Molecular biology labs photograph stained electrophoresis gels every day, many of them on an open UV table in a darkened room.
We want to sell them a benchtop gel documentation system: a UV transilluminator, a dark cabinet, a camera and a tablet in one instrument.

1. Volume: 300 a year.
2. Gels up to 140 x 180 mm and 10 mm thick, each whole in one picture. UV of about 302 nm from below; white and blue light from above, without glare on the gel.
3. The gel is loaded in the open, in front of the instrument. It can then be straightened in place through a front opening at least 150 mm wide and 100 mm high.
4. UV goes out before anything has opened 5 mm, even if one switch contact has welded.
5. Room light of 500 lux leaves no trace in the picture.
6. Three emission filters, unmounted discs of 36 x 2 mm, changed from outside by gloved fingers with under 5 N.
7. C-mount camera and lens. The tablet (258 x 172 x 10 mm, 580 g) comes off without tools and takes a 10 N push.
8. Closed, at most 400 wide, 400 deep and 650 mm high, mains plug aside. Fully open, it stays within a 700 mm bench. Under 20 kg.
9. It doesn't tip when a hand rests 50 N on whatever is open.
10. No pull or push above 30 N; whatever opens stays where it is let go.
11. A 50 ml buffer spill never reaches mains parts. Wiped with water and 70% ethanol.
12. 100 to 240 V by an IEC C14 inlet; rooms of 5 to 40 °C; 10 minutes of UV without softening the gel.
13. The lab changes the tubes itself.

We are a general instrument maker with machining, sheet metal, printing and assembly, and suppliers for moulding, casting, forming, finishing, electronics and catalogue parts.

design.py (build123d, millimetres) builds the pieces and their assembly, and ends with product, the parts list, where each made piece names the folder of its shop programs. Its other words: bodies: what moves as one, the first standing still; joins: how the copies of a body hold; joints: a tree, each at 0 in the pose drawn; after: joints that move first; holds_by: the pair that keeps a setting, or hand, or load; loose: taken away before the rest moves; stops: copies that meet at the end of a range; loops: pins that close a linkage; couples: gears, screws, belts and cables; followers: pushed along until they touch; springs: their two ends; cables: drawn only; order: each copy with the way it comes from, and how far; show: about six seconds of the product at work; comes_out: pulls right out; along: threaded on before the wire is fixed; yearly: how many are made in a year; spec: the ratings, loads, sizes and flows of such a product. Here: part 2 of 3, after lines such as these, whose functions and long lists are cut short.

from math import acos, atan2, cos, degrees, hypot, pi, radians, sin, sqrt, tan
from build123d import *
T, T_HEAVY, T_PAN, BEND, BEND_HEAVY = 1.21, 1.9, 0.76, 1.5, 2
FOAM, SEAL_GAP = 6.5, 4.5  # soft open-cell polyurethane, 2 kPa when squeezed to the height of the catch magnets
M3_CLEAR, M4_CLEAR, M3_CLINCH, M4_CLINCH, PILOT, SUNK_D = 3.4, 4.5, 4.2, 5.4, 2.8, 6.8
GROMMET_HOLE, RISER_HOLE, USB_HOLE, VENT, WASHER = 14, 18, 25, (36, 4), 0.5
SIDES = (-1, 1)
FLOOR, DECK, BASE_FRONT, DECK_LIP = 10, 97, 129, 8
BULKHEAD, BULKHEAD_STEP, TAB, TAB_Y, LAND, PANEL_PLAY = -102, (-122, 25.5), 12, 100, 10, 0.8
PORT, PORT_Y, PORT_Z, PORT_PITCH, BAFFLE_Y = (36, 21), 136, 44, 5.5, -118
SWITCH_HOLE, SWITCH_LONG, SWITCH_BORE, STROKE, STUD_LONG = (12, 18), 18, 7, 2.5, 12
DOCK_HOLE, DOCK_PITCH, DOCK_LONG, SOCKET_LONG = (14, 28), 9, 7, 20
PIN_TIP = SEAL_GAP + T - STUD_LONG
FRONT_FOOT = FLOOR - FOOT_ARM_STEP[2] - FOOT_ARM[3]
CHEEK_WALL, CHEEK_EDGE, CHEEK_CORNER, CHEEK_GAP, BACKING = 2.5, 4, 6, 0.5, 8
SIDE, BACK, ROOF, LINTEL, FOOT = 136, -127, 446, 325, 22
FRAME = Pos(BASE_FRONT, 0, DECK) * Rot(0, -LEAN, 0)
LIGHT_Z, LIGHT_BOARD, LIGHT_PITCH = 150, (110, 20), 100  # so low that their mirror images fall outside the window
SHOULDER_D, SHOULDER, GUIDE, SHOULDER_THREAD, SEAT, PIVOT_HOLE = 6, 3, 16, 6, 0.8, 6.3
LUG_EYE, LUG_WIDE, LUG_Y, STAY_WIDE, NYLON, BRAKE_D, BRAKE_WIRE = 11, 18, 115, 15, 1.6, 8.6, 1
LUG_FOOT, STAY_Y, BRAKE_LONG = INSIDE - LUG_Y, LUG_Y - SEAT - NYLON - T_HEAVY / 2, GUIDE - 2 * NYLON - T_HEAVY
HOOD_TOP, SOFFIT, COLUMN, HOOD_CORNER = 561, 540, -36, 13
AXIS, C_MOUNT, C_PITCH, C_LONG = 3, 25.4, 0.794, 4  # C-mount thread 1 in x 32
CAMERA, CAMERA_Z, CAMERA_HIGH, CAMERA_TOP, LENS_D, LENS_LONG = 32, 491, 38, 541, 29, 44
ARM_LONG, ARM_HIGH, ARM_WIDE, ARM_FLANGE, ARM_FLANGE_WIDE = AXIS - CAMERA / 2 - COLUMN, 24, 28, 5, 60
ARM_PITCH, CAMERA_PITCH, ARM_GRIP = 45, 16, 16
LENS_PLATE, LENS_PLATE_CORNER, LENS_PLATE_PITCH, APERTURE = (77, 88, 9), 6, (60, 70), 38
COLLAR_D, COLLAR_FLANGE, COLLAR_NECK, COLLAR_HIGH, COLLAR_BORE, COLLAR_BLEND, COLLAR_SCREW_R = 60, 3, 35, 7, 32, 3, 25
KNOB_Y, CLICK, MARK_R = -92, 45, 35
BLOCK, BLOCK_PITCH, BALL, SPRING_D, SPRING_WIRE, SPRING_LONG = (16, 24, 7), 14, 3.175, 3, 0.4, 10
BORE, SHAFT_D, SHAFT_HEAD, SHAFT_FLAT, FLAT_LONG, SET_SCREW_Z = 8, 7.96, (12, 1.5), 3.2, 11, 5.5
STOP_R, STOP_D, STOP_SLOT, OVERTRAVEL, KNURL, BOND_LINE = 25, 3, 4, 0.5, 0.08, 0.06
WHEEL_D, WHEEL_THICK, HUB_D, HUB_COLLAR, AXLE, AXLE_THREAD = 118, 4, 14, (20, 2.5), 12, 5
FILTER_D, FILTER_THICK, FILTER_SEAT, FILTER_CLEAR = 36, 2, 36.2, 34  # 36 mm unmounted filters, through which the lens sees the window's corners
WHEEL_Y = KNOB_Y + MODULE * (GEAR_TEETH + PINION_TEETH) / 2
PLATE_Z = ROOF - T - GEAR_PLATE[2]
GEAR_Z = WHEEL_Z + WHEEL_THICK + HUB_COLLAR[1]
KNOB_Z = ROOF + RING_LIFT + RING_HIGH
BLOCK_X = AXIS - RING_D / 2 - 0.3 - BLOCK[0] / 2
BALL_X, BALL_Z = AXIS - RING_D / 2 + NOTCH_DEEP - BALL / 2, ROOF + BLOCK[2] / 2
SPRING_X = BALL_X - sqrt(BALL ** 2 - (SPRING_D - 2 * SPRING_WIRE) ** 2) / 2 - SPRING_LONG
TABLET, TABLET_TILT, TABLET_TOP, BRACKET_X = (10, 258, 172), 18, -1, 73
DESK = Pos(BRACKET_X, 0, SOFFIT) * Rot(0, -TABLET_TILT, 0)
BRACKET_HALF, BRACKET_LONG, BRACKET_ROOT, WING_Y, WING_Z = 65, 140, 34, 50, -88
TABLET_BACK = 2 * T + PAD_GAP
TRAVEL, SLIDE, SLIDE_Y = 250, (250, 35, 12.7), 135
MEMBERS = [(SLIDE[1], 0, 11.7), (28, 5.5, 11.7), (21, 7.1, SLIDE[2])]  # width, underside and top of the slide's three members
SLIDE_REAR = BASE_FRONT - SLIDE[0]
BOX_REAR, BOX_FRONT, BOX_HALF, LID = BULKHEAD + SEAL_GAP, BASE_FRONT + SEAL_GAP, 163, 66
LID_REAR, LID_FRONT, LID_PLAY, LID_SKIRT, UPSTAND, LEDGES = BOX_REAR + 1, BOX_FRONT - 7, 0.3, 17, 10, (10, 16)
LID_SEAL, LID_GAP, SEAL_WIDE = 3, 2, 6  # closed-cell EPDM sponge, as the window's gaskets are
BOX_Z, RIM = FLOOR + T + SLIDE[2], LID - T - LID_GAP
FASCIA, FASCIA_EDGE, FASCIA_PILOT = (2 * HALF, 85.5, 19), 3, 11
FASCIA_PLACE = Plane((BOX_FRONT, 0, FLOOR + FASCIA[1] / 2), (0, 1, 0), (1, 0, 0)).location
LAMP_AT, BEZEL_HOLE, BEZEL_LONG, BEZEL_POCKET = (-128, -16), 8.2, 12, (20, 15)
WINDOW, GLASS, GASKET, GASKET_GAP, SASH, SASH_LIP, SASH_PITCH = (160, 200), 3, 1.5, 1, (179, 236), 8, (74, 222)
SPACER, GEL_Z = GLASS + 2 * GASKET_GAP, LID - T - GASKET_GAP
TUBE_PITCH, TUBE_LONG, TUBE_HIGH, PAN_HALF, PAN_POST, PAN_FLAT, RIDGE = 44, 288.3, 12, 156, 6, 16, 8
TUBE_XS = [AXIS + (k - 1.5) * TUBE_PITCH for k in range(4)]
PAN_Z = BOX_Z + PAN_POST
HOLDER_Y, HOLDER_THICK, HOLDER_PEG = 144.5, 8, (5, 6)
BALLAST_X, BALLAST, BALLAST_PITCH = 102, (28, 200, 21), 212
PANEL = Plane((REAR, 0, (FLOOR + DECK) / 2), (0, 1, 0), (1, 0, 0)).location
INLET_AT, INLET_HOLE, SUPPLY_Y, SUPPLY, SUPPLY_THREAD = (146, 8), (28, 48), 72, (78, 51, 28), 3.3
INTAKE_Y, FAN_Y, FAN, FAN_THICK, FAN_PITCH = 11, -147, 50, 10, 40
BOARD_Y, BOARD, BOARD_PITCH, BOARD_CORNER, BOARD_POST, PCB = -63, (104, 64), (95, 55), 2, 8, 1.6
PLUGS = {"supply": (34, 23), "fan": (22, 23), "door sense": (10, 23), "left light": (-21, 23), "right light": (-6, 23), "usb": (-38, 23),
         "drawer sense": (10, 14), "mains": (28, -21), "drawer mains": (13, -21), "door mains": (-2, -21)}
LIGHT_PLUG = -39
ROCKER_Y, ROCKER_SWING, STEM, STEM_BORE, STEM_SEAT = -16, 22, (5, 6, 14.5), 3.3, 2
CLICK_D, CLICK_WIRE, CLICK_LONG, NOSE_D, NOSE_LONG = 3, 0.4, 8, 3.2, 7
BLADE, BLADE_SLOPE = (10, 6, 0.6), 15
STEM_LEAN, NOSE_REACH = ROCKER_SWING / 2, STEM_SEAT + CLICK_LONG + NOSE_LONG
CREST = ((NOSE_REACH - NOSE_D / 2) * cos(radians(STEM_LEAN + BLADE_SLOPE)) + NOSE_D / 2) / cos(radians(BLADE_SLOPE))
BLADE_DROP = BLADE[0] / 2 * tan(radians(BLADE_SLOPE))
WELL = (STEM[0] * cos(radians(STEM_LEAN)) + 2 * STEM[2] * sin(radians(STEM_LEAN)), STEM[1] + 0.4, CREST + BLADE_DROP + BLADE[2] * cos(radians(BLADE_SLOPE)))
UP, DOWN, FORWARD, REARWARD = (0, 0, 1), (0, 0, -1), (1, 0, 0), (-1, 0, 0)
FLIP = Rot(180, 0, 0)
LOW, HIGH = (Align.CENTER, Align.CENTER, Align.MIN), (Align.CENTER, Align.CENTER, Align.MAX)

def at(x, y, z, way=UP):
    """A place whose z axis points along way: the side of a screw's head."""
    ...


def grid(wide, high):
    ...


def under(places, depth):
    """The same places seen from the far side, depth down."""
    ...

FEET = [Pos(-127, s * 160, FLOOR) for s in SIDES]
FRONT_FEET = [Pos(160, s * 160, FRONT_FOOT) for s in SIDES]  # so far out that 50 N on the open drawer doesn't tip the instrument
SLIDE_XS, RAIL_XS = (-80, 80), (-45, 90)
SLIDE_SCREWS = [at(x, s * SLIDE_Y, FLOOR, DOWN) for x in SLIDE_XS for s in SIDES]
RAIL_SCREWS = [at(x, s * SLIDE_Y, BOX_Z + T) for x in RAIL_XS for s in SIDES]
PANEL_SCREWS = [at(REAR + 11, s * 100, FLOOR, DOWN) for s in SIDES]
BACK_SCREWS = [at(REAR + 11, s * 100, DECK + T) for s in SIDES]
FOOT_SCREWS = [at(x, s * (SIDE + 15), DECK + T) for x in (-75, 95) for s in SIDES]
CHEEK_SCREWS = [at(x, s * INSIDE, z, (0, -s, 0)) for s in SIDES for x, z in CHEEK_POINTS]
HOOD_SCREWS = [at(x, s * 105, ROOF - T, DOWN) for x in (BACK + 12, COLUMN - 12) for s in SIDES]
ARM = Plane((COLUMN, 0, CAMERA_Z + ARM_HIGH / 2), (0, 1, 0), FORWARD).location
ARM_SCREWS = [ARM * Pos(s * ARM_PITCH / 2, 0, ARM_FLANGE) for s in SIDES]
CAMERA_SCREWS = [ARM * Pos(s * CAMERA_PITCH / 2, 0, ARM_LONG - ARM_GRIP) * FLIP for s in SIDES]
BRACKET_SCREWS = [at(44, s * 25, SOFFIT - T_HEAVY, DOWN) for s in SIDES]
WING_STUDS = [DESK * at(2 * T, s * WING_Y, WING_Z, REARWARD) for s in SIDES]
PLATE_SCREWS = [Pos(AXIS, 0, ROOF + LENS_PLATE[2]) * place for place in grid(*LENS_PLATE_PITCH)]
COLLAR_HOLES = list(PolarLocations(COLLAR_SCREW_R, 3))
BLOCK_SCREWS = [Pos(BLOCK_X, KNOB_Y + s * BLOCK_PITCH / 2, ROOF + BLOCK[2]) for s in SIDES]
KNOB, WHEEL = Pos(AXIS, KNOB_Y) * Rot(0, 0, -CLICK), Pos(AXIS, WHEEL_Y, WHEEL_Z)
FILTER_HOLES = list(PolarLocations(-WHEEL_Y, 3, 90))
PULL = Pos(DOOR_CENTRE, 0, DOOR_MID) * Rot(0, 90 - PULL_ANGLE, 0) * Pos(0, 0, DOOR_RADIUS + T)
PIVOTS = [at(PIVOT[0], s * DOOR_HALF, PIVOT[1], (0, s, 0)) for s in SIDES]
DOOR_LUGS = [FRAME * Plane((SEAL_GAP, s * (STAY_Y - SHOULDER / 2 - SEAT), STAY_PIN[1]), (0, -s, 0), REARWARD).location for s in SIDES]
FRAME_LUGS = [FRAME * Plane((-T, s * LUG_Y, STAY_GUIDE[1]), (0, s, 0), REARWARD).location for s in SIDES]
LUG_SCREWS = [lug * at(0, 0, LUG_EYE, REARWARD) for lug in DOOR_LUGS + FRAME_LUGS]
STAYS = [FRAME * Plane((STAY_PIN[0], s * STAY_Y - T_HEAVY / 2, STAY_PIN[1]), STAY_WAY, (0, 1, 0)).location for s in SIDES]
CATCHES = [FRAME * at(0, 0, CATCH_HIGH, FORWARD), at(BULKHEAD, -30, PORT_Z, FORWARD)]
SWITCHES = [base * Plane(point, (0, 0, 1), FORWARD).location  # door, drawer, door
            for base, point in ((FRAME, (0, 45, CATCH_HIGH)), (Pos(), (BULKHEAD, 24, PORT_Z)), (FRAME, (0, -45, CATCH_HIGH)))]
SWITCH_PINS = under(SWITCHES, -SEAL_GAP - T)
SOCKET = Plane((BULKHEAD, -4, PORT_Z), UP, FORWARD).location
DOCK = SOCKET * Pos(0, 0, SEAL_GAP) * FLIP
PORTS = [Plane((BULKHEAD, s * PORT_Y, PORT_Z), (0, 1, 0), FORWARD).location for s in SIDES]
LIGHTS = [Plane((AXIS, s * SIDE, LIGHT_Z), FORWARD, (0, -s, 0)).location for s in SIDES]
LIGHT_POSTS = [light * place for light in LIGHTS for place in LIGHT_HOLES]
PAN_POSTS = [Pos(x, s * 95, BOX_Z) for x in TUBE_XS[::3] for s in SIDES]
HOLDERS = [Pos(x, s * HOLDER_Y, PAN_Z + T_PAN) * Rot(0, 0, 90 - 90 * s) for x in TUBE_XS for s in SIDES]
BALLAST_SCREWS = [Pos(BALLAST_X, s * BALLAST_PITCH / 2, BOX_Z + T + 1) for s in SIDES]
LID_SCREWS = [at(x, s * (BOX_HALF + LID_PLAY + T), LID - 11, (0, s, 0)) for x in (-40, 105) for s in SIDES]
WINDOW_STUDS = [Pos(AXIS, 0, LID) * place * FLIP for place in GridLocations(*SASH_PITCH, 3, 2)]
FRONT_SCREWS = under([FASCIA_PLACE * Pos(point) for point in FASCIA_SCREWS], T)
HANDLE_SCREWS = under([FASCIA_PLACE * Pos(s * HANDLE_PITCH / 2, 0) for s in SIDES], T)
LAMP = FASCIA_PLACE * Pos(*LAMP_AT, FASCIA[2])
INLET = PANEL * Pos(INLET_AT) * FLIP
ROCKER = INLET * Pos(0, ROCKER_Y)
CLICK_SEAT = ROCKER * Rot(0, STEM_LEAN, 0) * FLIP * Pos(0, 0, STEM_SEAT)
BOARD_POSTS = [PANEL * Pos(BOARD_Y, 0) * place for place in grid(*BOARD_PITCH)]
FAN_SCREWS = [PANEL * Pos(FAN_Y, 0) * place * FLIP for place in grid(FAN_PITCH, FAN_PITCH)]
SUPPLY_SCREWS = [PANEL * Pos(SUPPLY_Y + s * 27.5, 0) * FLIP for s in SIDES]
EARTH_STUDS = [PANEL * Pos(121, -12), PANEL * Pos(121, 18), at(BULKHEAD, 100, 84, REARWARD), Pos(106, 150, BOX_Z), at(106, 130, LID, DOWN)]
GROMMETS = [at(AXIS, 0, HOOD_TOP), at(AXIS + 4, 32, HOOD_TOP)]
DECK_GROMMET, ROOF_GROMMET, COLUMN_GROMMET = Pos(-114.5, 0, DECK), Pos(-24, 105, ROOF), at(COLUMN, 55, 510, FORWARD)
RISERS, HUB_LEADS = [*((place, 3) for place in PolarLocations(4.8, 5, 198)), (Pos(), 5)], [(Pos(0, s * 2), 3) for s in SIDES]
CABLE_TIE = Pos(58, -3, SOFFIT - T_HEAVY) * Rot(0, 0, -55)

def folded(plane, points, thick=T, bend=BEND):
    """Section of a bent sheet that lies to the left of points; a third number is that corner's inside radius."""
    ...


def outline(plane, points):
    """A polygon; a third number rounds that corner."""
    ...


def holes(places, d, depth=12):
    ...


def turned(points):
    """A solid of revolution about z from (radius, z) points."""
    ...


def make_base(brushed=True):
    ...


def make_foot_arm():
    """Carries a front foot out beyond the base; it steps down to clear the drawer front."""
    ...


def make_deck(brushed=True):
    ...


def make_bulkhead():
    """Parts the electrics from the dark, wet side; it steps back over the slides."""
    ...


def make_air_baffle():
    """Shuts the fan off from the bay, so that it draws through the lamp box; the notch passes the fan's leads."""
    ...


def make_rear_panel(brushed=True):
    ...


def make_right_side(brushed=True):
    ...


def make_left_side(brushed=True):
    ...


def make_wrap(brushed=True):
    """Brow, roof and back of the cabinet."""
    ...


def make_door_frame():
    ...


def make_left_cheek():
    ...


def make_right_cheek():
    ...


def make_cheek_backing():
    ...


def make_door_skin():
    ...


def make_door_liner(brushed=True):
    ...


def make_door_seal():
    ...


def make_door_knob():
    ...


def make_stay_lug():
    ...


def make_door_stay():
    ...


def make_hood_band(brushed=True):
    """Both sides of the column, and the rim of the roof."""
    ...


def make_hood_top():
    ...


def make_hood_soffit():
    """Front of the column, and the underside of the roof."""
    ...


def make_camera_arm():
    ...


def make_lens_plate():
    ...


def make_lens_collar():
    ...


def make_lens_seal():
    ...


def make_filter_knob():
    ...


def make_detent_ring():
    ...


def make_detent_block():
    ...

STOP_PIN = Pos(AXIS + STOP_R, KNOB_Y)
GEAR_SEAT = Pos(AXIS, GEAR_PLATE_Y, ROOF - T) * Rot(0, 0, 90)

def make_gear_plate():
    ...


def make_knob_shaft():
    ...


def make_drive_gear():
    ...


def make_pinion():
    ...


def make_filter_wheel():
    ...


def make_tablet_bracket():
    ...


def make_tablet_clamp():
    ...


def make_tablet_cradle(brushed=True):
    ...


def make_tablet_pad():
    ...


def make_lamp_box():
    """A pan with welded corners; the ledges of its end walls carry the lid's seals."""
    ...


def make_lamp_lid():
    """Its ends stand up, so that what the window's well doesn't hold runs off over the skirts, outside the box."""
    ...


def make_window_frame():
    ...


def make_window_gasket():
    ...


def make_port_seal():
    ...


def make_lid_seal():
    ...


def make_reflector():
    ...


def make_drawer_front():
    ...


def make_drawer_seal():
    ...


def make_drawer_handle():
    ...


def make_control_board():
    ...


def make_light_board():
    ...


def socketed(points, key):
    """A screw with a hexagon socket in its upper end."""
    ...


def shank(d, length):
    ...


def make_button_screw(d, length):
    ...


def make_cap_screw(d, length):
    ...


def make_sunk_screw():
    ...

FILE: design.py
def make_set_screw(length):
    return socketed([*shank(4, length), (2, 0), (0, 0)], 2)


def make_shoulder_screw(length, threaded):
    r = SHOULDER_D / 2 - 0.02
    return socketed([*shank(4, threaded), (2, 0), (r, 0), (r, length), (4.5, length), (4.5, length + 3, 0.3), (0, length + 3)], 3)


def make_tapping_screw():
    return turned([(0, -9.5), (0.35, -9.5), (1.75, -6.7), (1.75, 0), (3.3, 0), (3.3, 2.9, 2), (0, 2.9)])


def make_clinch_nut(d):
    hole, body, high = {3: (M3_CLINCH, 6.3, 1.5), 4: (M4_CLINCH, 7.9, 2)}[d]
    return turned([(d / 2, -0.9), (hole / 2, -0.9), (hole / 2, 0), (body / 2, 0), (body / 2, high), (d / 2, high)])


def make_sleeve(outer, inner, length):
    return turned([(inner / 2, 0), (outer / 2, 0), (outer / 2, length), (inner / 2, length)])


def make_pin(d, length):
    return turned([(0, 0), (d / 2, 0), (d / 2, length - 0.4), (d / 2 - 0.4, length), (0, length)])


def make_nut(d, flats, high):
    with BuildPart() as nut:
        with BuildSketch():
            RegularPolygon(flats / 2, 6, major_radius=False)
            Circle(d / 2, mode=Mode.SUBTRACT)
        extrude(amount=high)
    return nut.part


def make_lock_nut():
    with BuildPart() as nut:
        add(make_nut(3, 5.5, 2.4))
        add(make_sleeve(5.2, 3, 4))
    return nut.part


def make_wing_nut():
    with BuildPart() as nut:
        add(turned([(0, 0), (4, 0), (3.2, 5.2), (0, 5.2)]))
        wing = [(3, 1.9), (10, 7, 1.5), (10, 10.4, 1.5), (6, 10.4, 1.5), (2.5, 5)]
        extrude(outline(Plane.XZ, wing + [(-x, *rest) for x, *rest in reversed(wing)]), 0.8, both=True)
        Hole(2)
    return nut.part


def make_foot(high=FLOOR):
    return turned([(0, 0), (0, -high), (10.5, -high), (12.5, 0)])


def make_grommet(hole, sheet=T):
    r = hole / 2
    return turned([(r - 2, -sheet - 1.5), (r + 2, -sheet - 1.5, 1), (r + 2, -sheet), (r, -sheet), (r, 0), (r + 2, 0), (r + 2, 1.5, 1), (r - 2, 1.5)])


def make_blind_grommet(hole, cables):
    """Its membrane closes round the cables that pierce it."""
    with BuildPart() as grommet:
        add(make_grommet(hole))
        Cylinder(hole / 2, T, align=HIGH)
        for place, d in cables:
            holes([place], d)
    return grommet.part


def make_cable_tie():
    with BuildPart() as tie:
        with BuildSketch():
            Rectangle(13, 13)
        extrude(amount=-3, taper=30)
        with BuildSketch(Plane.YZ), Locations((0, -7.5)):
            SlotOverall(9.6, 5.8, rotation=90)
            SlotOverall(7.6, 3.8, rotation=90, mode=Mode.SUBTRACT)
        extrude(amount=1.5, both=True)
    return tie.part


def make_magnet(d):
    return turned([(0, -8), (2, -8), (2, 0), (d / 2, 0), (d / 2, SEAL_GAP), (0, SEAL_GAP)])


# Bought units, by their outsides; sockets and terminal screws are left off
def barbed(wide, deep, sheet, length):
    """A body that snaps into a hole in sheet from above."""
    x = wide / 2
    half = [(x, 0), (x, -sheet), (x + 0.4, -sheet), (x - 0.2, -sheet - 3), (x - 0.2, -length)]
    extrude(outline(Plane.XZ, half + [(-u, v) for u, v in reversed(half)]), deep / 2, both=True)


def snap_in(hole, length):
    Box(hole[0] + 3, hole[1] + 3, 1.5, align=LOW)
    barbed(hole[0] - 0.1, hole[1] - 0.1, T, length)


def make_switch():
    """Its plunger lies deep in a bore that takes the pin, but no finger."""
    with BuildPart() as switch:
        snap_in(SWITCH_HOLE, SWITCH_LONG)
        Hole(SWITCH_BORE / 2, 7 - PIN_TIP)
        with Locations((0, 0, PIN_TIP - 7)):
            Cylinder(4.4, 2 + STROKE, align=LOW, mode=Mode.SUBTRACT)
    return switch.part


def make_plunger():
    r = SWITCH_BORE / 2 - 0.05
    return turned([(0, -6), (4.3, -6), (4.3, -5), (r, -5), (r, 0, 0.3), (0, 0)])


def make_socket():
    with BuildPart() as socket:
        snap_in(DOCK_HOLE, SOCKET_LONG)
        with Locations([(0, k * DOCK_PITCH, 1.5) for k in (-1, 0, 1)]):
            CounterSinkHole(1.55, 3, 17, 60)
    return socket.part


def make_dock_plug():
    """The earth pin in the middle makes first and breaks last."""
    with BuildPart() as plug:
        snap_in(DOCK_HOLE, DOCK_LONG)
        for k in (-1, 0, 1):
            add(Pos(0, k * DOCK_PITCH) * make_pin(3, 15 if k else 18))
    return plug.part


def make_slide(k, screws=()):
    """Outer, middle or inner member; each runs half the travel in the one before."""
    length, run, (wide, low, top), race, play = SLIDE[0], SLIDE[0] - 2, MEMBERS[k], 9.5, 0.05
    with BuildPart() as member:
        with Locations((length / 2, 0, low)):
            Box(length, wide, top - low, align=LOW)
        if k:
            with Locations(((run - TRAVEL / 2) / 2, 0, race)):
                Box(run - TRAVEL / 2, wide + 3, 2)
        for wide, low, top in MEMBERS[k + 1:k + 2]:
            with Locations((length / 2, 0, low - play)):
                Box(length, wide + 2 * play, top, align=LOW, mode=Mode.SUBTRACT)
            with Locations((run / 2, 0, race)):
                Box(run, wide + 3 + 2 * play, 2 + 2 * play, mode=Mode.SUBTRACT)
        for x in screws:
            holes([Pos(x - SLIDE_REAR, 0, race)], 4)
    return member.part


def make_tube():
    """T5 tube with G5 caps."""
    end = TUBE_LONG / 2
    with BuildPart() as tube:
        add(turned([(0, -end), (7.5, -end), (7.5, 9 - end), (8, 9 - end), (8, end - 9), (7.5, end - 9), (7.5, end), (0, end)]))
        with GridLocations(4.75, 0, 2, 1):
            Cylinder(1.2, TUBE_LONG + 14)
    return tube.part


def make_holder():
    """G5 lamp holder: the pins drop down the slot and turn into the contacts."""
    with BuildPart() as holder:
        extrude(outline(Plane.XZ, [(-7, 0), (7, 0), (7, TUBE_HIGH + 8, 5), (-7, TUBE_HIGH + 8, 5)]), HOLDER_THICK, (0, 1, 0))
        holes([at(0, 0, TUBE_HIGH, (0, 1, 0))], 7.2, 7)
        with Locations((0, 0, TUBE_HIGH)):
            Box(2.6, 14, 10, align=LOW, mode=Mode.SUBTRACT)
        with BuildPart(mode=Mode.PRIVATE) as peg:
            barbed(HOLDER_PEG[0] - 0.1, HOLDER_PEG[1] - 0.1, T_PAN, 5)
            Box(1.6, 8, 10, mode=Mode.SUBTRACT)
        add(Pos(0, HOLDER_THICK / 2) * peg.part)
    return holder.part


def make_ballast():
    with BuildPart() as ballast:
        Box(*BALLAST, align=LOW)
        Box(16, BALLAST_PITCH + 10, 1, align=LOW)
        holes([Pos(0, s * BALLAST_PITCH / 2) for s in SIDES], M3_CLEAR)
    return ballast.part


def make_window():
    with BuildPart() as glass:
        with BuildSketch():
            RectangleRounded(*(size + 2 * SEAL_WIDE for size in WINDOW), 3)
        extrude(amount=GLASS)
    return glass.part


def make_bezel():
    return turned([(2.95, -BEZEL_LONG), (4, -BEZEL_LONG), (4, 0), (6, 0), (6, 1), (5, 2), (4.4, 2), (2.5, -1), (2.5, -6), (2.95, -6)])


def make_led():
    with BuildPart() as led:
        add(turned([(0, 0), (2.9, 0), (2.9, 1), (2.5, 1), (2.5, 8.6, 2.4), (0, 8.6)]))
        Box(3, 0.5, 4, align=HIGH)
    return led.part


def make_inlet():
    """IEC 60320 C14 inlet with fuse drawer and switch."""
    wide, high = INLET_HOLE
    with BuildPart() as inlet:
        Box(wide + 3, high + 3, 2.5, align=LOW)
        barbed(wide - 0.1, high - 0.1, T, 24)
        extrude(outline(Plane.XY.offset(2.5), [(-12, 5), (12, 5), (12, 17), (7.5, 21.5), (-7.5, 21.5), (-12, 17)]), 17, DOWN, mode=Mode.SUBTRACT)
        for x, y, length in ((-7, 11, 13), (7, 11, 13), (0, 15, 16)):
            with Locations((x, y, -14.5)):
                Box(2, 4, length, align=LOW)
            with Locations((x, y, -24)):
                Box(0.8, 6.3, 7, align=HIGH)
        with Locations((0, -3, 2.5)):
            Box(22, 9, 1, align=LOW)
        with Locations((0, ROCKER_Y, 2.5)):
            Box(19, 10.2, 7, align=HIGH, mode=Mode.SUBTRACT)
        with Locations((0, ROCKER_Y, 0)):
            Box(*WELL, align=HIGH, mode=Mode.SUBTRACT)  # its end walls stop the rocker's stem
            Cylinder(1, 11, rotation=(90, 0, 0))
    return inlet.part


def make_rocker():
    """The sprung plunger in its stem clicks over the contact blade, and holds it against either stop."""
    with BuildPart() as rocker:
        extrude(outline(Plane.XZ, [(-7.5, 0), (0, -2.5), (7.5, 0), (7.5, 3), (0, 4), (-7.5, 6)]), 5, both=True)
        with Locations(Rot(0, STEM_LEAN, 0)):
            Box(*STEM, align=HIGH)
            with Locations((0, 0, -STEM_SEAT)):
                Cylinder(STEM_BORE / 2, STEM[2], align=HIGH, mode=Mode.SUBTRACT)
        holes([at(0, 0, 0, (0, 1, 0))], 2.06)
    return rocker.part


def make_rocker_plunger():
    r = NOSE_D / 2
    with BuildPart() as plunger:
        Cylinder(r, NOSE_LONG - r, align=LOW)
        with Locations((0, 0, NOSE_LONG - r)):
            Sphere(r)
    return plunger.part


def make_contact_blade():
    long, wide, thick = BLADE
    with BuildPart() as blade:
        extrude(folded(Plane.XZ, [(long / 2, -BLADE_DROP), (0, 0), (-long / 2, -BLADE_DROP)], thick, thick), wide / 2, both=True)
    return blade.part


def make_supply():
    with BuildPart() as supply:
        Box(*SUPPLY, align=LOW)
        with Locations((0, 15, SUPPLY[2])):  # terminal strip
            Box(46, 10, 5, align=LOW)
        holes([Pos(s * 27.5, 0) for s in SIDES], 3, SUPPLY_THREAD)
    return supply.part


def make_fan():
    with BuildPart() as fan:
        with BuildSketch():
            RectangleRounded(FAN, FAN, 4)
            Circle(FAN / 2 - 1.5, mode=Mode.SUBTRACT)
            Circle(11)
            with PolarLocations(17, 7):
                Rectangle(16, 2, rotation=25)
        extrude(amount=FAN_THICK)
        holes(grid(FAN_PITCH, FAN_PITCH), 3.5)
    return fan.part


def make_camera():
    with BuildPart() as camera:
        Box(CAMERA, CAMERA, CAMERA_HIGH, align=LOW)
        chamfer(camera.edges().filter_by(Axis.Z), 1)
        Cylinder(13, CAMERA_TOP - CAMERA_Z, align=LOW)
        add(Pos(0, 0, CAMERA_HIGH + 6) * make_sleeve(26, 24.8, 0.8), mode=Mode.SUBTRACT)  # seam
        Hole(C_MOUNT / 2, 6)
        Hole(9, 17.526)
        holes([at(-CAMERA / 2, s * CAMERA_PITCH / 2, ARM_HIGH / 2, FORWARD) for s in SIDES], 3, 4.6)
    return camera.part


def make_lens():
    r = LENS_D / 2
    with BuildPart() as lens:
        add(turned([(0, 3 - LENS_LONG), (r - 3, 3 - LENS_LONG), (r - 1.5, -LENS_LONG), (r, -LENS_LONG), (r, 0), (C_MOUNT / 2, 0), (C_MOUNT / 2, C_LONG), (0, C_LONG)]))
        for z in (-10, -13, -20, -23):
            add(Pos(0, 0, z) * make_sleeve(LENS_D, LENS_D - 1.2, 0.8), mode=Mode.SUBTRACT)
        for z, count, span in ((-11.1, 4, 30), (-16.5, 6, 75)):  # ticks of the focus and iris scales
            with Locations((0, 0, z)), PolarLocations(r, count, -88, span):
                Box(0.6, 0.4, 1.8, mode=Mode.SUBTRACT)
        with Locations(at(1 - r, 0, -16, REARWARD)):
            Cylinder(1.8, 4.5, align=LOW)
    return lens.part


def make_filter():
    return Cylinder(FILTER_D / 2, FILTER_THICK, align=HIGH)


def make_tablet():
    thick, wide, high = TABLET
    with BuildPart() as tablet:
        with BuildSketch():
            RectangleRounded(wide, high, 9)
        extrude(amount=thick)
        fillet(tablet.edges().filter_by(Plane.XY), 2.5)
        with Locations((0, 0, thick)):
            Box(217, 136, 0.6, mode=Mode.SUBTRACT)
        with BuildSketch(Plane.YZ.offset(-wide / 2)):
            for y, length in ((46, 13), (35, 7)):
                with Locations((y, thick / 2)):
                    SlotOverall(length, 3)
        extrude(amount=-0.8)
        holes([at(-wide / 2, y, thick / 2, FORWARD) for y in (62, -4)], 3.5, 4)
    return tablet.part


if __name__ == "__main__":
    m3, m4, tapping = make_button_screw(3, 6), make_button_screw(4, 6), make_tapping_screw()
    nut3, nut4, shoulder = make_clinch_nut(3), make_clinch_nut(4), make_shoulder_screw(SHOULDER, SHOULDER_THREAD)
    foot, grommet, stud, nut = make_foot(), make_grommet(USB_HOLE), make_pin(4, STUD_LONG), make_nut(4, 7, 3.2)
    foot_arm, front_foot = make_foot_arm(), make_foot(FRONT_FOOT)
    backing, lug, stay, light = make_cheek_backing(), make_stay_lug(), make_door_stay(), make_light_board()
    slide, middle, rail = make_slide(0, SLIDE_XS), make_slide(1), make_slide(2, RAIL_XS)
    tube, holder, switch, plunger, glass = make_tube(), make_holder(), make_switch(), make_plunger(), make_filter()
    post, pan_post, wing = make_sleeve(M3_CLINCH, 3, BOARD_POST), make_sleeve(M3_CLINCH, 3, PAN_POST), make_wing_nut()
    m4x8, m4x10, m4x25, m3x12, m3x20 = make_button_screw(4, 8), make_cap_screw(4, 10), make_cap_screw(4, 25), make_button_screw(3, 12), make_cap_screw(3, 20)
    sunk, m3x8, washer, seat, nylon = make_sunk_screw(), make_button_screw(3, 8), make_sleeve(8, 4.3, WASHER), make_sleeve(9, 4.3, SEAT), make_sleeve(12, 6.4, NYLON)
    m3x4, m3x16, lock_nut, stud3, spacer = make_button_screw(3, 4), make_button_screw(3, 16), make_lock_nut(), make_pin(3, STUD_LONG), make_sleeve(6, 3.2, SPACER)
    guide, brake = make_shoulder_screw(GUIDE, SHOULDER_THREAD), make_sleeve(BRAKE_D, BRAKE_D - 2 * BRAKE_WIRE, BRAKE_LONG)
    gasket, lid_seal, port_seal = make_window_gasket(), make_lid_seal(), make_port_seal()
    slides = [Pos(SLIDE_REAR, s * SLIDE_Y, FLOOR + T) for s in SIDES]
    collar = Pos(AXIS, 0, ROOF + LENS_PLATE[2])
    assembly = Compound(children=[
        Location() * make_base(),  # Base-1
        Location() * make_deck(),  # Deck-1
        Location() * make_bulkhead(),  # Bulkhead-1
        Location() * make_air_baffle(),  # Air baffle-1
        *[place * foot for place in FEET],  # Foot
        *[Pos(0, place.position.Y) * foot_arm for place in FRONT_FEET],  # Foot arm
        *[place * front_foot for place in FRONT_FEET],  # Front foot
        *[place * nut4 for place in under(FOOT_SCREWS, 2 * T)],  # Cabinet nut
        Location() * make_rear_panel(),  # Rear panel-1
        *[place * nut4 for place in under(PANEL_SCREWS, 2 * T) + under(BACK_SCREWS, 3 * T + PANEL_PLAY)],  # Panel nut
        *[place * m4 for place in PANEL_SCREWS],  # Panel screw
        *[place * m4x8 for place in BACK_SCREWS],  # Back screw
        INLET * make_inlet(),  # Mains inlet-1
        ROCKER * make_rocker(),  # Mains rocker-1
        CLICK_SEAT * make_sleeve(CLICK_D, CLICK_D - 2 * CLICK_WIRE, CLICK_LONG),  # Rocker spring-1
        CLICK_SEAT * Pos(0, 0, CLICK_LONG) * make_rocker_plunger(),  # Rocker plunger-1
        ROCKER * Pos(0, 0, -CREST) * make_contact_blade(),  # Contact blade-1
        PANEL * Pos(SUPPLY_Y, 0, T) * make_supply(),  # Power supply-1
        *[place * m3x4 for place in SUPPLY_SCREWS],  # Supply screw
        PANEL * Pos(FAN_Y, 0, T) * make_fan(),  # Fan-1
        *[place * m3x16 for place in FAN_SCREWS],  # Fan screw
        *[place * lock_nut for place in under(FAN_SCREWS, T + FAN_THICK)],  # Fan nut
        PANEL * Pos(BOARD_Y, 0, BOARD_POST) * make_control_board(),  # Control board-1
        *[place * post for place in BOARD_POSTS],  # Board post
        *[place * Pos(0, 0, BOARD_POST + PCB) * m3 for place in BOARD_POSTS],  # Board screw
        *[place * stud for place in EARTH_STUDS],  # Earth stud
        *[place * Pos(0, 0, T) * washer for place in EARTH_STUDS],  # Earth washer
        *[place * Pos(0, 0, T + WASHER) * nut for place in EARTH_STUDS],  # Earth nut
        *[place * grommet for place in GROMMETS],  # Grommet
        DECK_GROMMET * make_blind_grommet(RISER_HOLE, RISERS),  # Deck grommet-1
        ROOF_GROMMET * make_blind_grommet(GROMMET_HOLE, HUB_LEADS),  # Roof grommet-1
        COLUMN_GROMMET * make_grommet(USB_HOLE, T_HEAVY),  # Column grommet-1
        CATCHES[0] * make_magnet(10),  # Catch magnet-1
        CATCHES[1] * make_magnet(13),  # Drawer magnet-1
        *[place * nut4 for place in under(CATCHES, T)],  # Catch nut
        *[place * switch for place in SWITCHES],  # Interlock switch
        *[place * Pos(0, 0, PIN_TIP) * plunger for place in SWITCHES],  # Interlock plunger
        *[place * stud for place in SWITCH_PINS],  # Interlock pin
        Location() * make_left_side(),  # Left side-1
        Location() * make_right_side(),  # Right side-1
        Location() * make_wrap(),  # Cabinet wrap-1
        Location() * make_door_frame(),  # Door frame-1
        *[place * m4 for place in FOOT_SCREWS],  # Cabinet screw
        *[place * post for place in LIGHT_POSTS],  # Light post
        *[place * Pos(0, 0, BOARD_POST) * light for place in LIGHTS],  # Light board
        *[place * Pos(0, 0, BOARD_POST + PCB) * m3 for place in LIGHT_POSTS],  # Light screw
        Pos(0, -SIDE) * Rot(90, 0, 0) * make_left_cheek(),  # Left cheek-1
        Pos(0, SIDE) * Rot(-90, 0, 0) * make_right_cheek(),  # Right cheek-1
        *[Pos(0, y) * Rot(90, 0, 0) * backing for y in (-SIDE, SIDE + BACKING)],  # Cheek backing
        *[place * tapping for place in CHEEK_SCREWS],  # Cheek screw
        FRAME * make_door_skin(),  # Door skin-1
        FRAME * make_door_liner(),  # Door liner-1
        FRAME * Plane.YZ.location * make_door_seal(),  # Door seal-1
        FRAME * PULL * Pos(0, 0, -T) * stud,  # Knob stud-1
        FRAME * PULL * make_door_knob(),  # Door knob-1
        *[place * seat for place in [FRAME * pivot for pivot in PIVOTS] + LUG_SCREWS],  # Seat washer
        *[FRAME * place * Pos(0, 0, SEAT) * shoulder for place in PIVOTS],  # Door pivot
        *[FRAME * place * nut4 for place in under(PIVOTS, T)],  # Pivot nut
        *[place * lug for place in DOOR_LUGS + FRAME_LUGS],  # Stay lug
        *[place * nut4 for place in under(LUG_SCREWS, T_HEAVY)],  # Lug nut
        *[place * Pos(0, 0, SEAT) * shoulder for place in LUG_SCREWS[:2]],  # Stay screw
        *[place * Pos(0, 0, SEAT) * guide for place in LUG_SCREWS[2:]],  # Guide screw
        *[place * Pos(0, 0, SEAT + z) * nylon for z in (0, NYLON + T_HEAVY) for place in LUG_SCREWS[2:]],  # Friction washer
        *[place * Pos(0, 0, SEAT + GUIDE - BRAKE_LONG) * brake for place in LUG_SCREWS[2:]],  # Stay spring
        *[place * stay for place in STAYS],  # Door stay
        Location() * make_hood_band(),  # Hood band-1
        Location() * make_hood_top(),  # Hood top-1
        Location() * make_hood_soffit(),  # Hood soffit-1
        *[place * nut4 for place in under(HOOD_SCREWS[:2], 2 * T) + under(HOOD_SCREWS[2:], T + T_HEAVY)],  # Hood nut
        *[place * m4 for place in HOOD_SCREWS],  # Hood screw
        Pos(BACK + T + 8, 30, 505) * Box(16, 80, 40),  # USB hub-1
        ARM * make_camera_arm(),  # Camera arm-1
        *[place * m4x10 for place in ARM_SCREWS],  # Arm screw
        *[place * nut4 for place in under(ARM_SCREWS, ARM_FLANGE + T_HEAVY)],  # Arm nut
        Pos(AXIS, 0, CAMERA_Z) * make_camera(),  # Camera-1
        *[place * m3x20 for place in CAMERA_SCREWS],  # Camera screw
        Pos(AXIS, 0, CAMERA_Z) * make_lens(),  # Lens-1
        collar * make_lens_plate(),  # Lens plate-1
        *[place * sunk for place in PLATE_SCREWS],  # Plate screw
        collar * make_lens_collar(),  # Lens collar-1
        collar * make_lens_seal(),  # Lens seal-1
        *[collar * place * Pos(0, 0, COLLAR_FLANGE) * m3x8 for place in COLLAR_HOLES],  # Collar screw
        GEAR_SEAT * make_gear_plate(),  # Gear plate-1
        STOP_PIN * Pos(0, 0, ROOF - T - 10) * make_pin(STOP_D, 10),  # Stop pin-1
        KNOB * Pos(0, 0, KNOB_Z) * make_filter_knob(),  # Filter knob-1
        KNOB * Pos(0, 0, KNOB_Z) * make_detent_ring(),  # Detent ring-1
        KNOB * at(-SHAFT_FLAT - 10, 0, KNOB_Z + SET_SCREW_Z, REARWARD) * make_set_screw(10),  # Knob set screw-1
        KNOB * Pos(0, 0, GEAR_Z) * make_knob_shaft(),  # Knob shaft-1
        Pos(AXIS, KNOB_Y, GEAR_Z) * make_drive_gear(),  # Drive gear-1

        Pos(BLOCK_X, KNOB_Y, ROOF + BLOCK[2]) * make_detent_block(),  # Detent block-1
        *[place * m3x12 for place in BLOCK_SCREWS],  # Block screw
        Pos(BALL_X, KNOB_Y, BALL_Z) * Sphere(BALL / 2),  # Detent ball-1
        at(SPRING_X, KNOB_Y, BALL_Z, FORWARD) * make_sleeve(SPRING_D, SPRING_D - 2 * SPRING_WIRE, SPRING_LONG),  # Detent spring-1
        at(SPRING_X - 4, KNOB_Y, BALL_Z, REARWARD) * make_set_screw(4),  # Detent screw-1
        WHEEL * make_pinion(),  # Pinion-1
        WHEEL * make_filter_wheel(),  # Filter wheel-1
        *[WHEEL * place * Pos(0, 0, WHEEL_THICK) * glass for place in FILTER_HOLES],  # Emission filter
        at(AXIS, WHEEL_Y, PLATE_Z, DOWN) * make_shoulder_screw(AXLE, AXLE_THREAD),  # Wheel axle-1
        Location() * make_tablet_bracket(),  # Tablet bracket-1
        CABLE_TIE * make_cable_tie(),  # Cable tie-1
        *[place * m4x10 for place in BRACKET_SCREWS],  # Bracket screw
        *[place * nut4 for place in under(BRACKET_SCREWS, 2 * T_HEAVY)],  # Bracket nut
        DESK * make_tablet_clamp(),  # Tablet clamp-1
        DESK * make_tablet_cradle(),  # Tablet cradle-1
        *[place * stud for place in WING_STUDS],  # Cradle stud
        *[place * Pos(0, 0, 2 * T + T_HEAVY) * wing for place in WING_STUDS],  # Wing nut
        DESK * Plane.YZ.location * Pos(0, WING_Z, 2 * T) * make_tablet_pad(),  # Tablet pad-1
        DESK * Plane.YZ.location * Pos(0, TABLET_TOP - TABLET[2] / 2, TABLET_BACK) * make_tablet(),  # Tablet-1
        *[place * slide for place in slides],  # Drawer slide
        *[place * middle for place in slides],  # Middle rail
        *[place * rail for place in slides],  # Drawer rail
        *[place * m4 for place in SLIDE_SCREWS],  # Slide screw
        *[place * m4 for place in RAIL_SCREWS],  # Rail screw
        Location() * make_lamp_box(),  # Lamp box-1
        SOCKET * make_socket(),  # Drawer socket-1
        DOCK * make_dock_plug(),  # Drawer plug-1
        *[place * port_seal for place in PORTS],  # Port seal
        *[Pos(x, 0, RIM) * lid_seal for x in (BOX_REAR + LEDGES[0] - SEAL_WIDE / 2, BOX_FRONT - LEDGES[1] + SEAL_WIDE / 2)],  # Lid seal
        *[place * pan_post for place in PAN_POSTS],  # Reflector post
        Location() * make_reflector(),  # Reflector-1
        *[place * Pos(0, 0, PAN_POST + T_PAN) * m3 for place in PAN_POSTS],  # Reflector screw
        *[place * holder for place in HOLDERS],  # Lamp holder
        *[Pos(x, 0, PAN_Z + T_PAN + TUBE_HIGH) * Rot(90, 0, 0) * tube for x in TUBE_XS],  # UV tube
        Pos(BALLAST_X, 0, BOX_Z + T) * make_ballast(),  # Ballast-1
        *[place * m3 for place in BALLAST_SCREWS],  # Ballast screw
        *[place * nut3 for place in under(BALLAST_SCREWS, T + 1) + under(LID_SCREWS, 2 * T + LID_PLAY)],  # Box nut
        Location() * make_lamp_lid(),  # Lamp lid-1
        *[place * m3 for place in LID_SCREWS],  # Lid screw
        *[Pos(AXIS, 0, LID - T - depth) * gasket for depth in (GASKET, SPACER)],  # Window gasket
        Pos(AXIS, 0, GEL_Z - GLASS) * make_window(),  # UV window-1
        Pos(AXIS, 0, LID - T - SPACER) * make_window_frame(),  # Window frame-1
        *[place * stud3 for place in WINDOW_STUDS],  # Window stud
        *[place * Pos(0, 0, T) * spacer for place in WINDOW_STUDS],  # Window spacer
        *[place * Pos(0, 0, 2 * T + SPACER) * lock_nut for place in WINDOW_STUDS],  # Window nut
        Pos(AXIS, 0, GEL_Z) * Box(100, 150, 5, align=LOW),  # Gel-1
        FASCIA_PLACE * make_drawer_front(),  # Drawer front-1
        FASCIA_PLACE * make_drawer_seal(),  # Drawer seal-1
        *[place * tapping for place in FRONT_SCREWS],  # Front screw
        FASCIA_PLACE * Pos(0, 0, FASCIA[2]) * make_drawer_handle(),  # Drawer handle-1
        *[place * m4x25 for place in HANDLE_SCREWS],  # Handle screw
        LAMP * make_bezel(),  # LED bezel-1
        LAMP * Pos(0, 0, BEZEL_POCKET[1] - FASCIA[2]) * FLIP * make_nut(8, 13, 4),  # Bezel nut-1
        LAMP * Pos(0, 0, -FASCIA[2]) * make_grommet(GROMMET_HOLE),  # Box grommet-1
        LAMP * Pos(0, 0, -7) * make_led(),  # UV indicator-1
    ])


BLUE, WHITE, BLACK = "#435d68 paint", "#dcdcd6 paint", "#151517 paint"
STEEL, ALLOY, BLACK_PLASTIC = "steel DC01", "aluminium 6061-T6", "#121214 plastic"
PILOT_LAMP = "panel indicator M8 x 0.75 with blue LED, double insulated, 100-240 V 0.5 W"
MAINS_INLET = ("snap-in mains inlet IEC C14 with rocker switch and two T2A fuses, 250 V, operating force 5 N "
               "(plunger on 7 active coils 0.4 x 3, free length 10, 1.8 N/mm)")
BALL_SLIDE = "full-extension ball slide 250 x 35 with lever disconnect, rubber bumper and tapped holes"
LEFT, RIGHT = (0, -1, 0), (0, 1, 0)


def made(names, material, finish, **more):
    return {name: {"folder": name.lower().replace(" ", "_"), "material": material, "finish": finish, **more} for name in names.split(", ")}


def bought(names, what, **more):
    return {name: {"bought": what, **more} for name in names.split(", ")}


def thread(male, d, pitch, start, end):
    return {"male": male, "d": d, "pitch": pitch, "from": list(start), "to": list(end)}


def copies(name, last, first=1):
    return [f"{name}-{k}" for k in range(first, last + 1)]


def ones(names):
    return [f"{name}-1" for name in names.split(", ")]


def joined(names, other, how):
    return [[name, other, how] for name in names]


def put(names, way=UP, travel=30, **more):
    return {"put": [names] if isinstance(names, str) else names, "from": list(way), "travel": travel, **more}


def fit(name, places, first=1, travel=30):
    """Steps that bring copies of a piece in along their own axes."""
    ways = {}
    for k, place in enumerate(places, first):
        ways.setdefault(tuple(round(v, 4) + 0 for v in place.z_axis.direction), []).append(f"{name}-{k}")
    return [put(names, way, travel) for way, names in ways.items()]


def group(name, first, *steps):
    return {"group": name, "steps": [{"put": [first]}, *steps]}


def spot(place, x=0, y=0, z=0):
    return list((place * Pos(x, y, z)).position)


DOOR_OUT, DOOR_UP, DESK_OUT, DESK_UP = FRAME.x_axis.direction, FRAME.z_axis.direction, DESK.x_axis.direction, DESK.z_axis.direction
GEL_LIFT = 20
DRAWER_FORCES = ["Drawer magnet-1", ones("Drawer rail, Middle rail"), "contacts of the drawer connector"]
DOOR_FORCES = ["Catch magnet-1", *copies("Stay spring", 2), *([f"Friction washer-{k}", f"Door stay-{k}"] for k in (1, 2))]
OUT_BELOW, OUT_FRONT = (0, 0, -360), (240, 0, 0)


def lead(colour, d, *points, on="frame"):
    path = [Vector(*point) for point in points]
    ways = [after - before for before, after in zip(path[:1] + path, path[1:] + path[-1:])]
    return {"d": d, "finish": f"{colour} plastic", "through": [[on, list(point), list(way.normalized())] for point, way in zip(path, ways)]}


def plug(name, pin=0):
    """Where a wire leaves a connector of the control board."""
    u, v = PLUGS[name]
    return [spot(PANEL, BOARD_Y + u + pin, v, BOARD_POST + PCB + high) for high in (0, 24)]


def terminal(y):
    return [spot(PANEL, SUPPLY_Y + y, 15, T + SUPPLY[2] + high) for high in (5, 11)]


def riser(k):
    """From the bay up through the deck."""
    return [spot(DECK_GROMMET * RISERS[k][0], z=z) for z in (-9, -4, 3, 14)]


def to_hub(k):
    y = HUB_LEADS[k][0].position.Y
    return [(-118, 30 + y, 150), (-118, 50 + y, 280), (-113, 62 + y, 340), (-70, 105 + y, 425), *(spot(ROOF_GROMMET, 0, y, z) for z in (-9, -3, 2, 16)),
            (-22 + y, 92 + y, 496), (-29, 59, 510 - y), (-45, 58, 510 - y), (HUB_FACE, 56 + 3 * y, 498)]


def switch_lead(k, s):
    return [spot(SWITCHES[k], 0, 4.5 * s, -SWITCH_LONG - z) for z in (9, 0)]


def contact(place, k, length):
    """The way to a pole at the back of the drawer's socket or plug."""
    return [spot(place, 0, k * DOCK_PITCH, -length - z) for z in (5, 0)]


HUB_FACE, LIVE, NEUTRAL, EARTH = BACK + T + 16, "#7a4420", "#2050c0", "#58a028"
EARTH_TAGS = [spot(place, 0, 0, 6) for place in EARTH_STUDS]
BALLAST_IN = [[(BALLAST_X + 4 + 6 * k, -BALLAST[1] / 2 - out, 40) for out in (10, 0)] for k in range(2)]
# Cables of 3 and more are sheathed and hold several cores; plugs, ring tags and the ties along the walls are left off
CABLES = [
    # Mains in the bay; the inlet's earth has a stud to itself, and the cores of 2.2, which run near 5 V wires, are double insulated
    lead(LIVE, 1.6, (-121, 139, 50.5), (-113, 130, 54), *terminal(18)[::-1]),
    lead(NEUTRAL, 1.6, (-121, 153, 50.5), (-110, 135, 57), *terminal(10)[::-1]),
    lead(EARTH, 1.6, (-121, 146, 46.5), (-116, 135, 41), (-128, 121, 41), EARTH_TAGS[0]),
    lead(EARTH, 1.6, EARTH_TAGS[1], (-130, 119, 82), EARTH_TAGS[2]),
    lead(EARTH, 1.6, EARTH_TAGS[1], (-126, 119, 72), (-111, 108, 76), *terminal(2)[::-1]),
    lead(LIVE, 2.2, *terminal(18), (-112, 60, 36), (-114, 20, 31), *plug("mains")[::-1]),
    lead(LIVE, 2.2, *plug("mains", 7.92), (-124, -22, 38), *contact(SOCKET, 1, SOCKET_LONG)),
    lead(NEUTRAL, 2.2, *terminal(10), (-112, 50, 57), (-122, 14, 55), *contact(SOCKET, -1, SOCKET_LONG)),
    lead(EARTH, 2.2, EARTH_TAGS[2], (-108, 70, 61), (-110, 30, 60), (-124, 0, 56), *contact(SOCKET, 0, SOCKET_LONG)),
    # The drawer's interlock switch has one pole in the lamps' live wire, and one in the feed of the relay's coil; the door has a switch for each, with a pole to spare
    lead("black", 5, *plug("drawer mains", 3.96), (-120, -38, 54), (-133, -12, 57), (-136, 12, 49), *switch_lead(1, 1)),
    lead("grey", 3, *plug("drawer sense", 1), (-122, -20, 64), (-134, 18, 60), *switch_lead(1, -1)),
    lead("black", 5, *plug("door mains", 3.96), (-111, -56, 54), (-110, -12, 74), *riser(5),
         (-115, 2, 150), (-118, 6, 280), (-113, 16, 330), (-70, 88, 400), (55, 88, 385), *switch_lead(0, 1)),
    lead("grey", 3, *plug("door sense", 1), (-109, -20, 84), *riser(2),
         (-110, -8, 150), (-118, -14, 280), (-114, -24, 330), (-73, -95, 400), (58, -95, 385), *switch_lead(2, 1)),
    # The drawer holds mains only: plug to ballast, the indicator across the ballast, earth bonds, and two cores to each end of each tube
    *(lead(colour, 1.6, *contact(DOCK, s, DOCK_LONG)[::-1], (-83, 9 * s - 10, 31), (-72, 9 * s - 18, 27.5), (50, 2 * s - 108, 27.5), (90, 2 * s - 119, 27.5), *end, on="drawer")
      for colour, s, end in zip((LIVE, NEUTRAL), SIDES, BALLAST_IN)),
    *(lead(colour, 1.6, *end[::-1], *(spot(LAMP, -s, 0, z) for z in (-32, -23, -11)), on="drawer") for colour, s, end in zip((LIVE, NEUTRAL), SIDES, BALLAST_IN)),
    lead(EARTH, 1.6, *contact(DOCK, 0, DOCK_LONG)[::-1], (-81, 12, 36), (-72, 28, 27.5), (80, 112, 27.5), (102, 126, 29), EARTH_TAGS[3], on="drawer"),
    lead(EARTH, 1.6, EARTH_TAGS[3], (122, 135, 32), (124, 70, 34), (124, 70, 44), (116, 115, 50), EARTH_TAGS[4], on="drawer"),
    *(lead("white", 3, *((u, s * v, 44 - 3.5 * k) for u, v in ((93, BALLAST[1] / 2), (95, 140), (94, 154), (86, 159), (x + 12, 159), (x + 3, 158), (x, HOLDER_Y + HOLDER_THICK))),
           on="drawer") for k, x in enumerate(TUBE_XS) for s in SIDES),
    # 5 V: board, fan and lights
    *(cable for k, colour in enumerate(("red", "black")) for cable in (
        lead(colour, 1.6, *terminal(-10 - 8 * k), (-122, 12, 76 + 2 * k), *plug("supply", 2.5 * k)[::-1]),
        lead(colour, 1.2, *((-148, y, 65.5 + 2 * k) for y in (FAN_Y + FAN / 2, BAFFLE_Y + 4)), (-147, -90, 84 + 2 * k), (-140, -70, 89 + 2 * k), *plug("fan", 2.5 * k)[::-1]))),
    *(lead("grey", 3, *plug(name, 2.5), (-116 - 4 * k, -30, 88 - 3 * k), *riser(1 + 3 * k), (-117, s * 30, 122), (-112, s * 110, 142), (-70, s * 114, LIGHT_Z),
           *(spot(LIGHTS[k], LIGHT_PLUG, 0, BOARD_POST + PCB + z) for z in (12, 0)))
      for k, (s, name) in enumerate(zip(SIDES, ("left light", "right light")))),
    # USB and hub power; camera data and power; tablet data and charging
    lead("black", 3, *plug("usb", 3.75), (-124, -60, 90), (-125, -12, 87), *riser(0), *to_hub(0)),
    lead("black", 3, *terminal(-14), (-113, 20, 83), *riser(3), *to_hub(1)),
    *(lead("black", 4.4, (AXIS + s * 3.5, 0, CAMERA_TOP), (AXIS + s * 3.5, 0, HOOD_TOP + 2), (AXIS + 2 + s * 4, 16, HOOD_TOP + 12),
           (AXIS + 4 + s * 3.5, 32, HOOD_TOP + 2), (AXIS + s * 2.3, 32 + s * 2, 551), (-50, 20 + s * 6, 549), (HUB_FACE, 15 + s * 10, 515)) for s in SIDES),
    lead("black", 3.6, (HUB_FACE, 45, 515), (-45, 53, 512), (-28, 53, 512), (22, 34, 519), *(spot(CABLE_TIE, x, 0, -5.7) for x in (-6, 0, 6)), (80, -72, 489), (93, -131, 476),
         (113, -139, 450), (130, -142, 422), (134, -141, 402), spot(DESK, 10.4, -TABLET[1] / 2, -148)),
    lead("black", 3.2, (HUB_FACE, 35, 498), (-45, 53, 508), (-28, 53, 508), (22, 32, 516), *(spot(CABLE_TIE, x, 0, -9.4) for x in (-6, 0, 6)), (79, -76, 483), (95, -134, 468),
         (112, -141, 440), (124, -140, 410), (120, -134, 385), (118, -100, 384), (114, -95, 398), (112, -128, 396), (122, -138, 380), spot(DESK, 10.4, -TABLET[1] / 2, -160)),
]

product = {
    "name": "Gel documentation system with UV transilluminator",
    "yearly": 300,
    "pieces": {
        **made("Base, Foot arm, Deck, Bulkhead, Air baffle, Rear panel, Left side, Right side, Cabinet wrap, Door frame", STEEL, BLUE),
        **made("Door skin, Door liner, Stay lug, Hood band, Hood top, Hood soffit, Tablet bracket", STEEL, BLUE),
        **made("Lamp box, Tablet clamp, Tablet cradle", STEEL, BLACK),
        **made("Left cheek, Right cheek, Cheek backing, Drawer front", "ABS", WHITE),
        **made("Door seal, Drawer seal, Lens seal, Port seal, Lid seal, Window gasket, Tablet pad", "foam", "black rubber"),
        **made("Door stay, Detent ring, Drawer handle, Lamp lid, Window frame", "stainless steel 304", "stainless steel"),
        **made("Reflector", "aluminium 5052-H32", "aluminium"),
        **made("Door knob, Camera arm, Lens plate, Lens collar, Filter knob, Detent block, Gear plate, Drive gear, Filter wheel", ALLOY, "#151517 anodised aluminium"),
        **made("Knob shaft", "free-cutting steel 11SMnPb30", "blackened steel"),
        **made("Pinion", "brass C360", "brass"),
        **made("Detent spring, Stay spring", "stainless steel 304", "stainless steel"),
        **made("Control board, Light board", "FR4", "green plastic"),
        **bought("Panel screw, Cabinet screw, Hood screw, Slide screw, Rail screw", "ISO7380 M4x6"),
        **bought("Back screw", "ISO7380 M4x8"),
        **bought("Supply screw", "ISO7380 M3x4"),
        **bought("Fan screw", "ISO7380 M3x16"),
        **bought("Fan nut, Window nut", "ISO10511 M3"),
        **bought("Board screw, Light screw, Reflector screw, Ballast screw, Lid screw", "ISO7380 M3x6"),
        **bought("Collar screw", "ISO7380 M3x8"),
        **bought("Block screw", "ISO7380 M3x12"),
        **bought("Arm screw, Bracket screw", "ISO4762 M4x10", finish="blackened steel"),
        **bought("Handle screw", "ISO4762 M4x25"),
        **bought("Camera screw", "ISO4762 M3x20"),
        **bought("Plate screw", "ISO10642 M3x16", finish="blackened steel"),
        **bought("Knob set screw", "ISO4026 M4x10 thread lock"),
        **bought("Detent screw", "ISO4026 M4x4 thread lock"),
        **bought("Cheek screw, Front screw", "TAPPING 3.5x9.5"),
        **bought("Cabinet nut, Panel nut, Catch nut, Pivot nut, Lug nut, Hood nut, Arm nut, Bracket nut", "CLINCH M4"),
        **bought("Box nut", "CLINCH M3"),
        **bought("Board post, Light post", "STANDOFF M3x8"),
        **bought("Reflector post", "STANDOFF M3x6"),
        **bought("Earth stud, Knob stud, Cradle stud, Interlock pin", "STUD M4x12"),  # the door knob goes on with thread lock
        **bought("Window stud", "STUD M3x12", finish="stainless steel"),  # the lid's studs are of the hardened grade for stainless sheet
        **bought("Window spacer", "spacer 6 x 3.2 x 5", material="brass C360", finish="nickel"),
        **bought("Seat washer", "ISO7089 M4"),  # hardened to 300 HV, since the shoulders bear on them
        **bought("Friction washer", "NYLON M6"),
        **bought("Earth nut", "ISO4032 M4"),
        **bought("Bezel nut", "ISO4035 M8x0.75"),
        **bought("Earth washer", "toothed lock washer DIN 6797 M4", material="spring steel", finish="zinc steel"),
        **bought("Wing nut", "DIN315 M4", finish="blackened steel"),
        **bought("Stop pin", "ISO2338 3x10"),
        **bought("Detent ball", "acetal ball 1/8 inch", material="acetal (POM)", finish="white plastic"),  # ball, bore and ring get PTFE grease
        **bought("Foot", "FOOT 25x10"),
        **bought("Front foot", "self-adhesive rubber foot 25 x 5", material="rubber EPDM", finish="black rubber"),
        **bought("Door pivot, Stay screw", "shoulder screw 6 x 3, M4, grade 12.9, with thread lock patch", material="alloy steel 42CrMo4", finish="blackened steel",
                 threads=[thread(True, 4, 0.7, (0, 0, 0), (0, 0, -SHOULDER_THREAD))]),
        **bought("Guide screw", "shoulder screw 6 x 16, M4, grade 12.9, with thread lock patch", material="alloy steel 42CrMo4", finish="blackened steel",
                 threads=[thread(True, 4, 0.7, (0, 0, 0), (0, 0, -SHOULDER_THREAD))]),
        **bought("Wheel axle", "shoulder screw 6 x 12, M4, grade 12.9, with thread lock patch", material="alloy steel 42CrMo4", finish="blackened steel",
                 threads=[thread(True, 4, 0.7, (0, 0, 0), (0, 0, -AXLE_THREAD))]),
        **bought("Grommet", "grommet for a 25 mm hole", material="rubber EPDM", finish="black rubber"),
        **bought("Box grommet", "grommet for a 14 mm hole", material="rubber EPDM", finish="black rubber"),
        **bought("Deck grommet", "membrane grommet for an 18 mm hole", material="rubber EPDM", finish="black rubber"),
        **bought("Roof grommet", "membrane grommet for a 14 mm hole", material="rubber EPDM", finish="black rubber"),
        **bought("Column grommet", "grommet for a 25 mm hole in 2 mm sheet", material="rubber EPDM", finish="black rubber"),
        **bought("Cable tie", "cable tie on a self-adhesive mount 13 x 13", material="PA6", finish=BLACK_PLASTIC),
        **bought("Catch magnet", "pot magnet 10 x 4.5 with M4 x 8 stud, 20 N", finish="nickel", grams=3, threads=[thread(True, 4, 0.7, (0, 0, 0), (0, 0, -8))]),
        **bought("Drawer magnet", "pot magnet 13 x 4.5 with M4 x 8 stud, 40 N", finish="nickel", grams=5, threads=[thread(True, 4, 0.7, (0, 0, 0), (0, 0, -8))]),
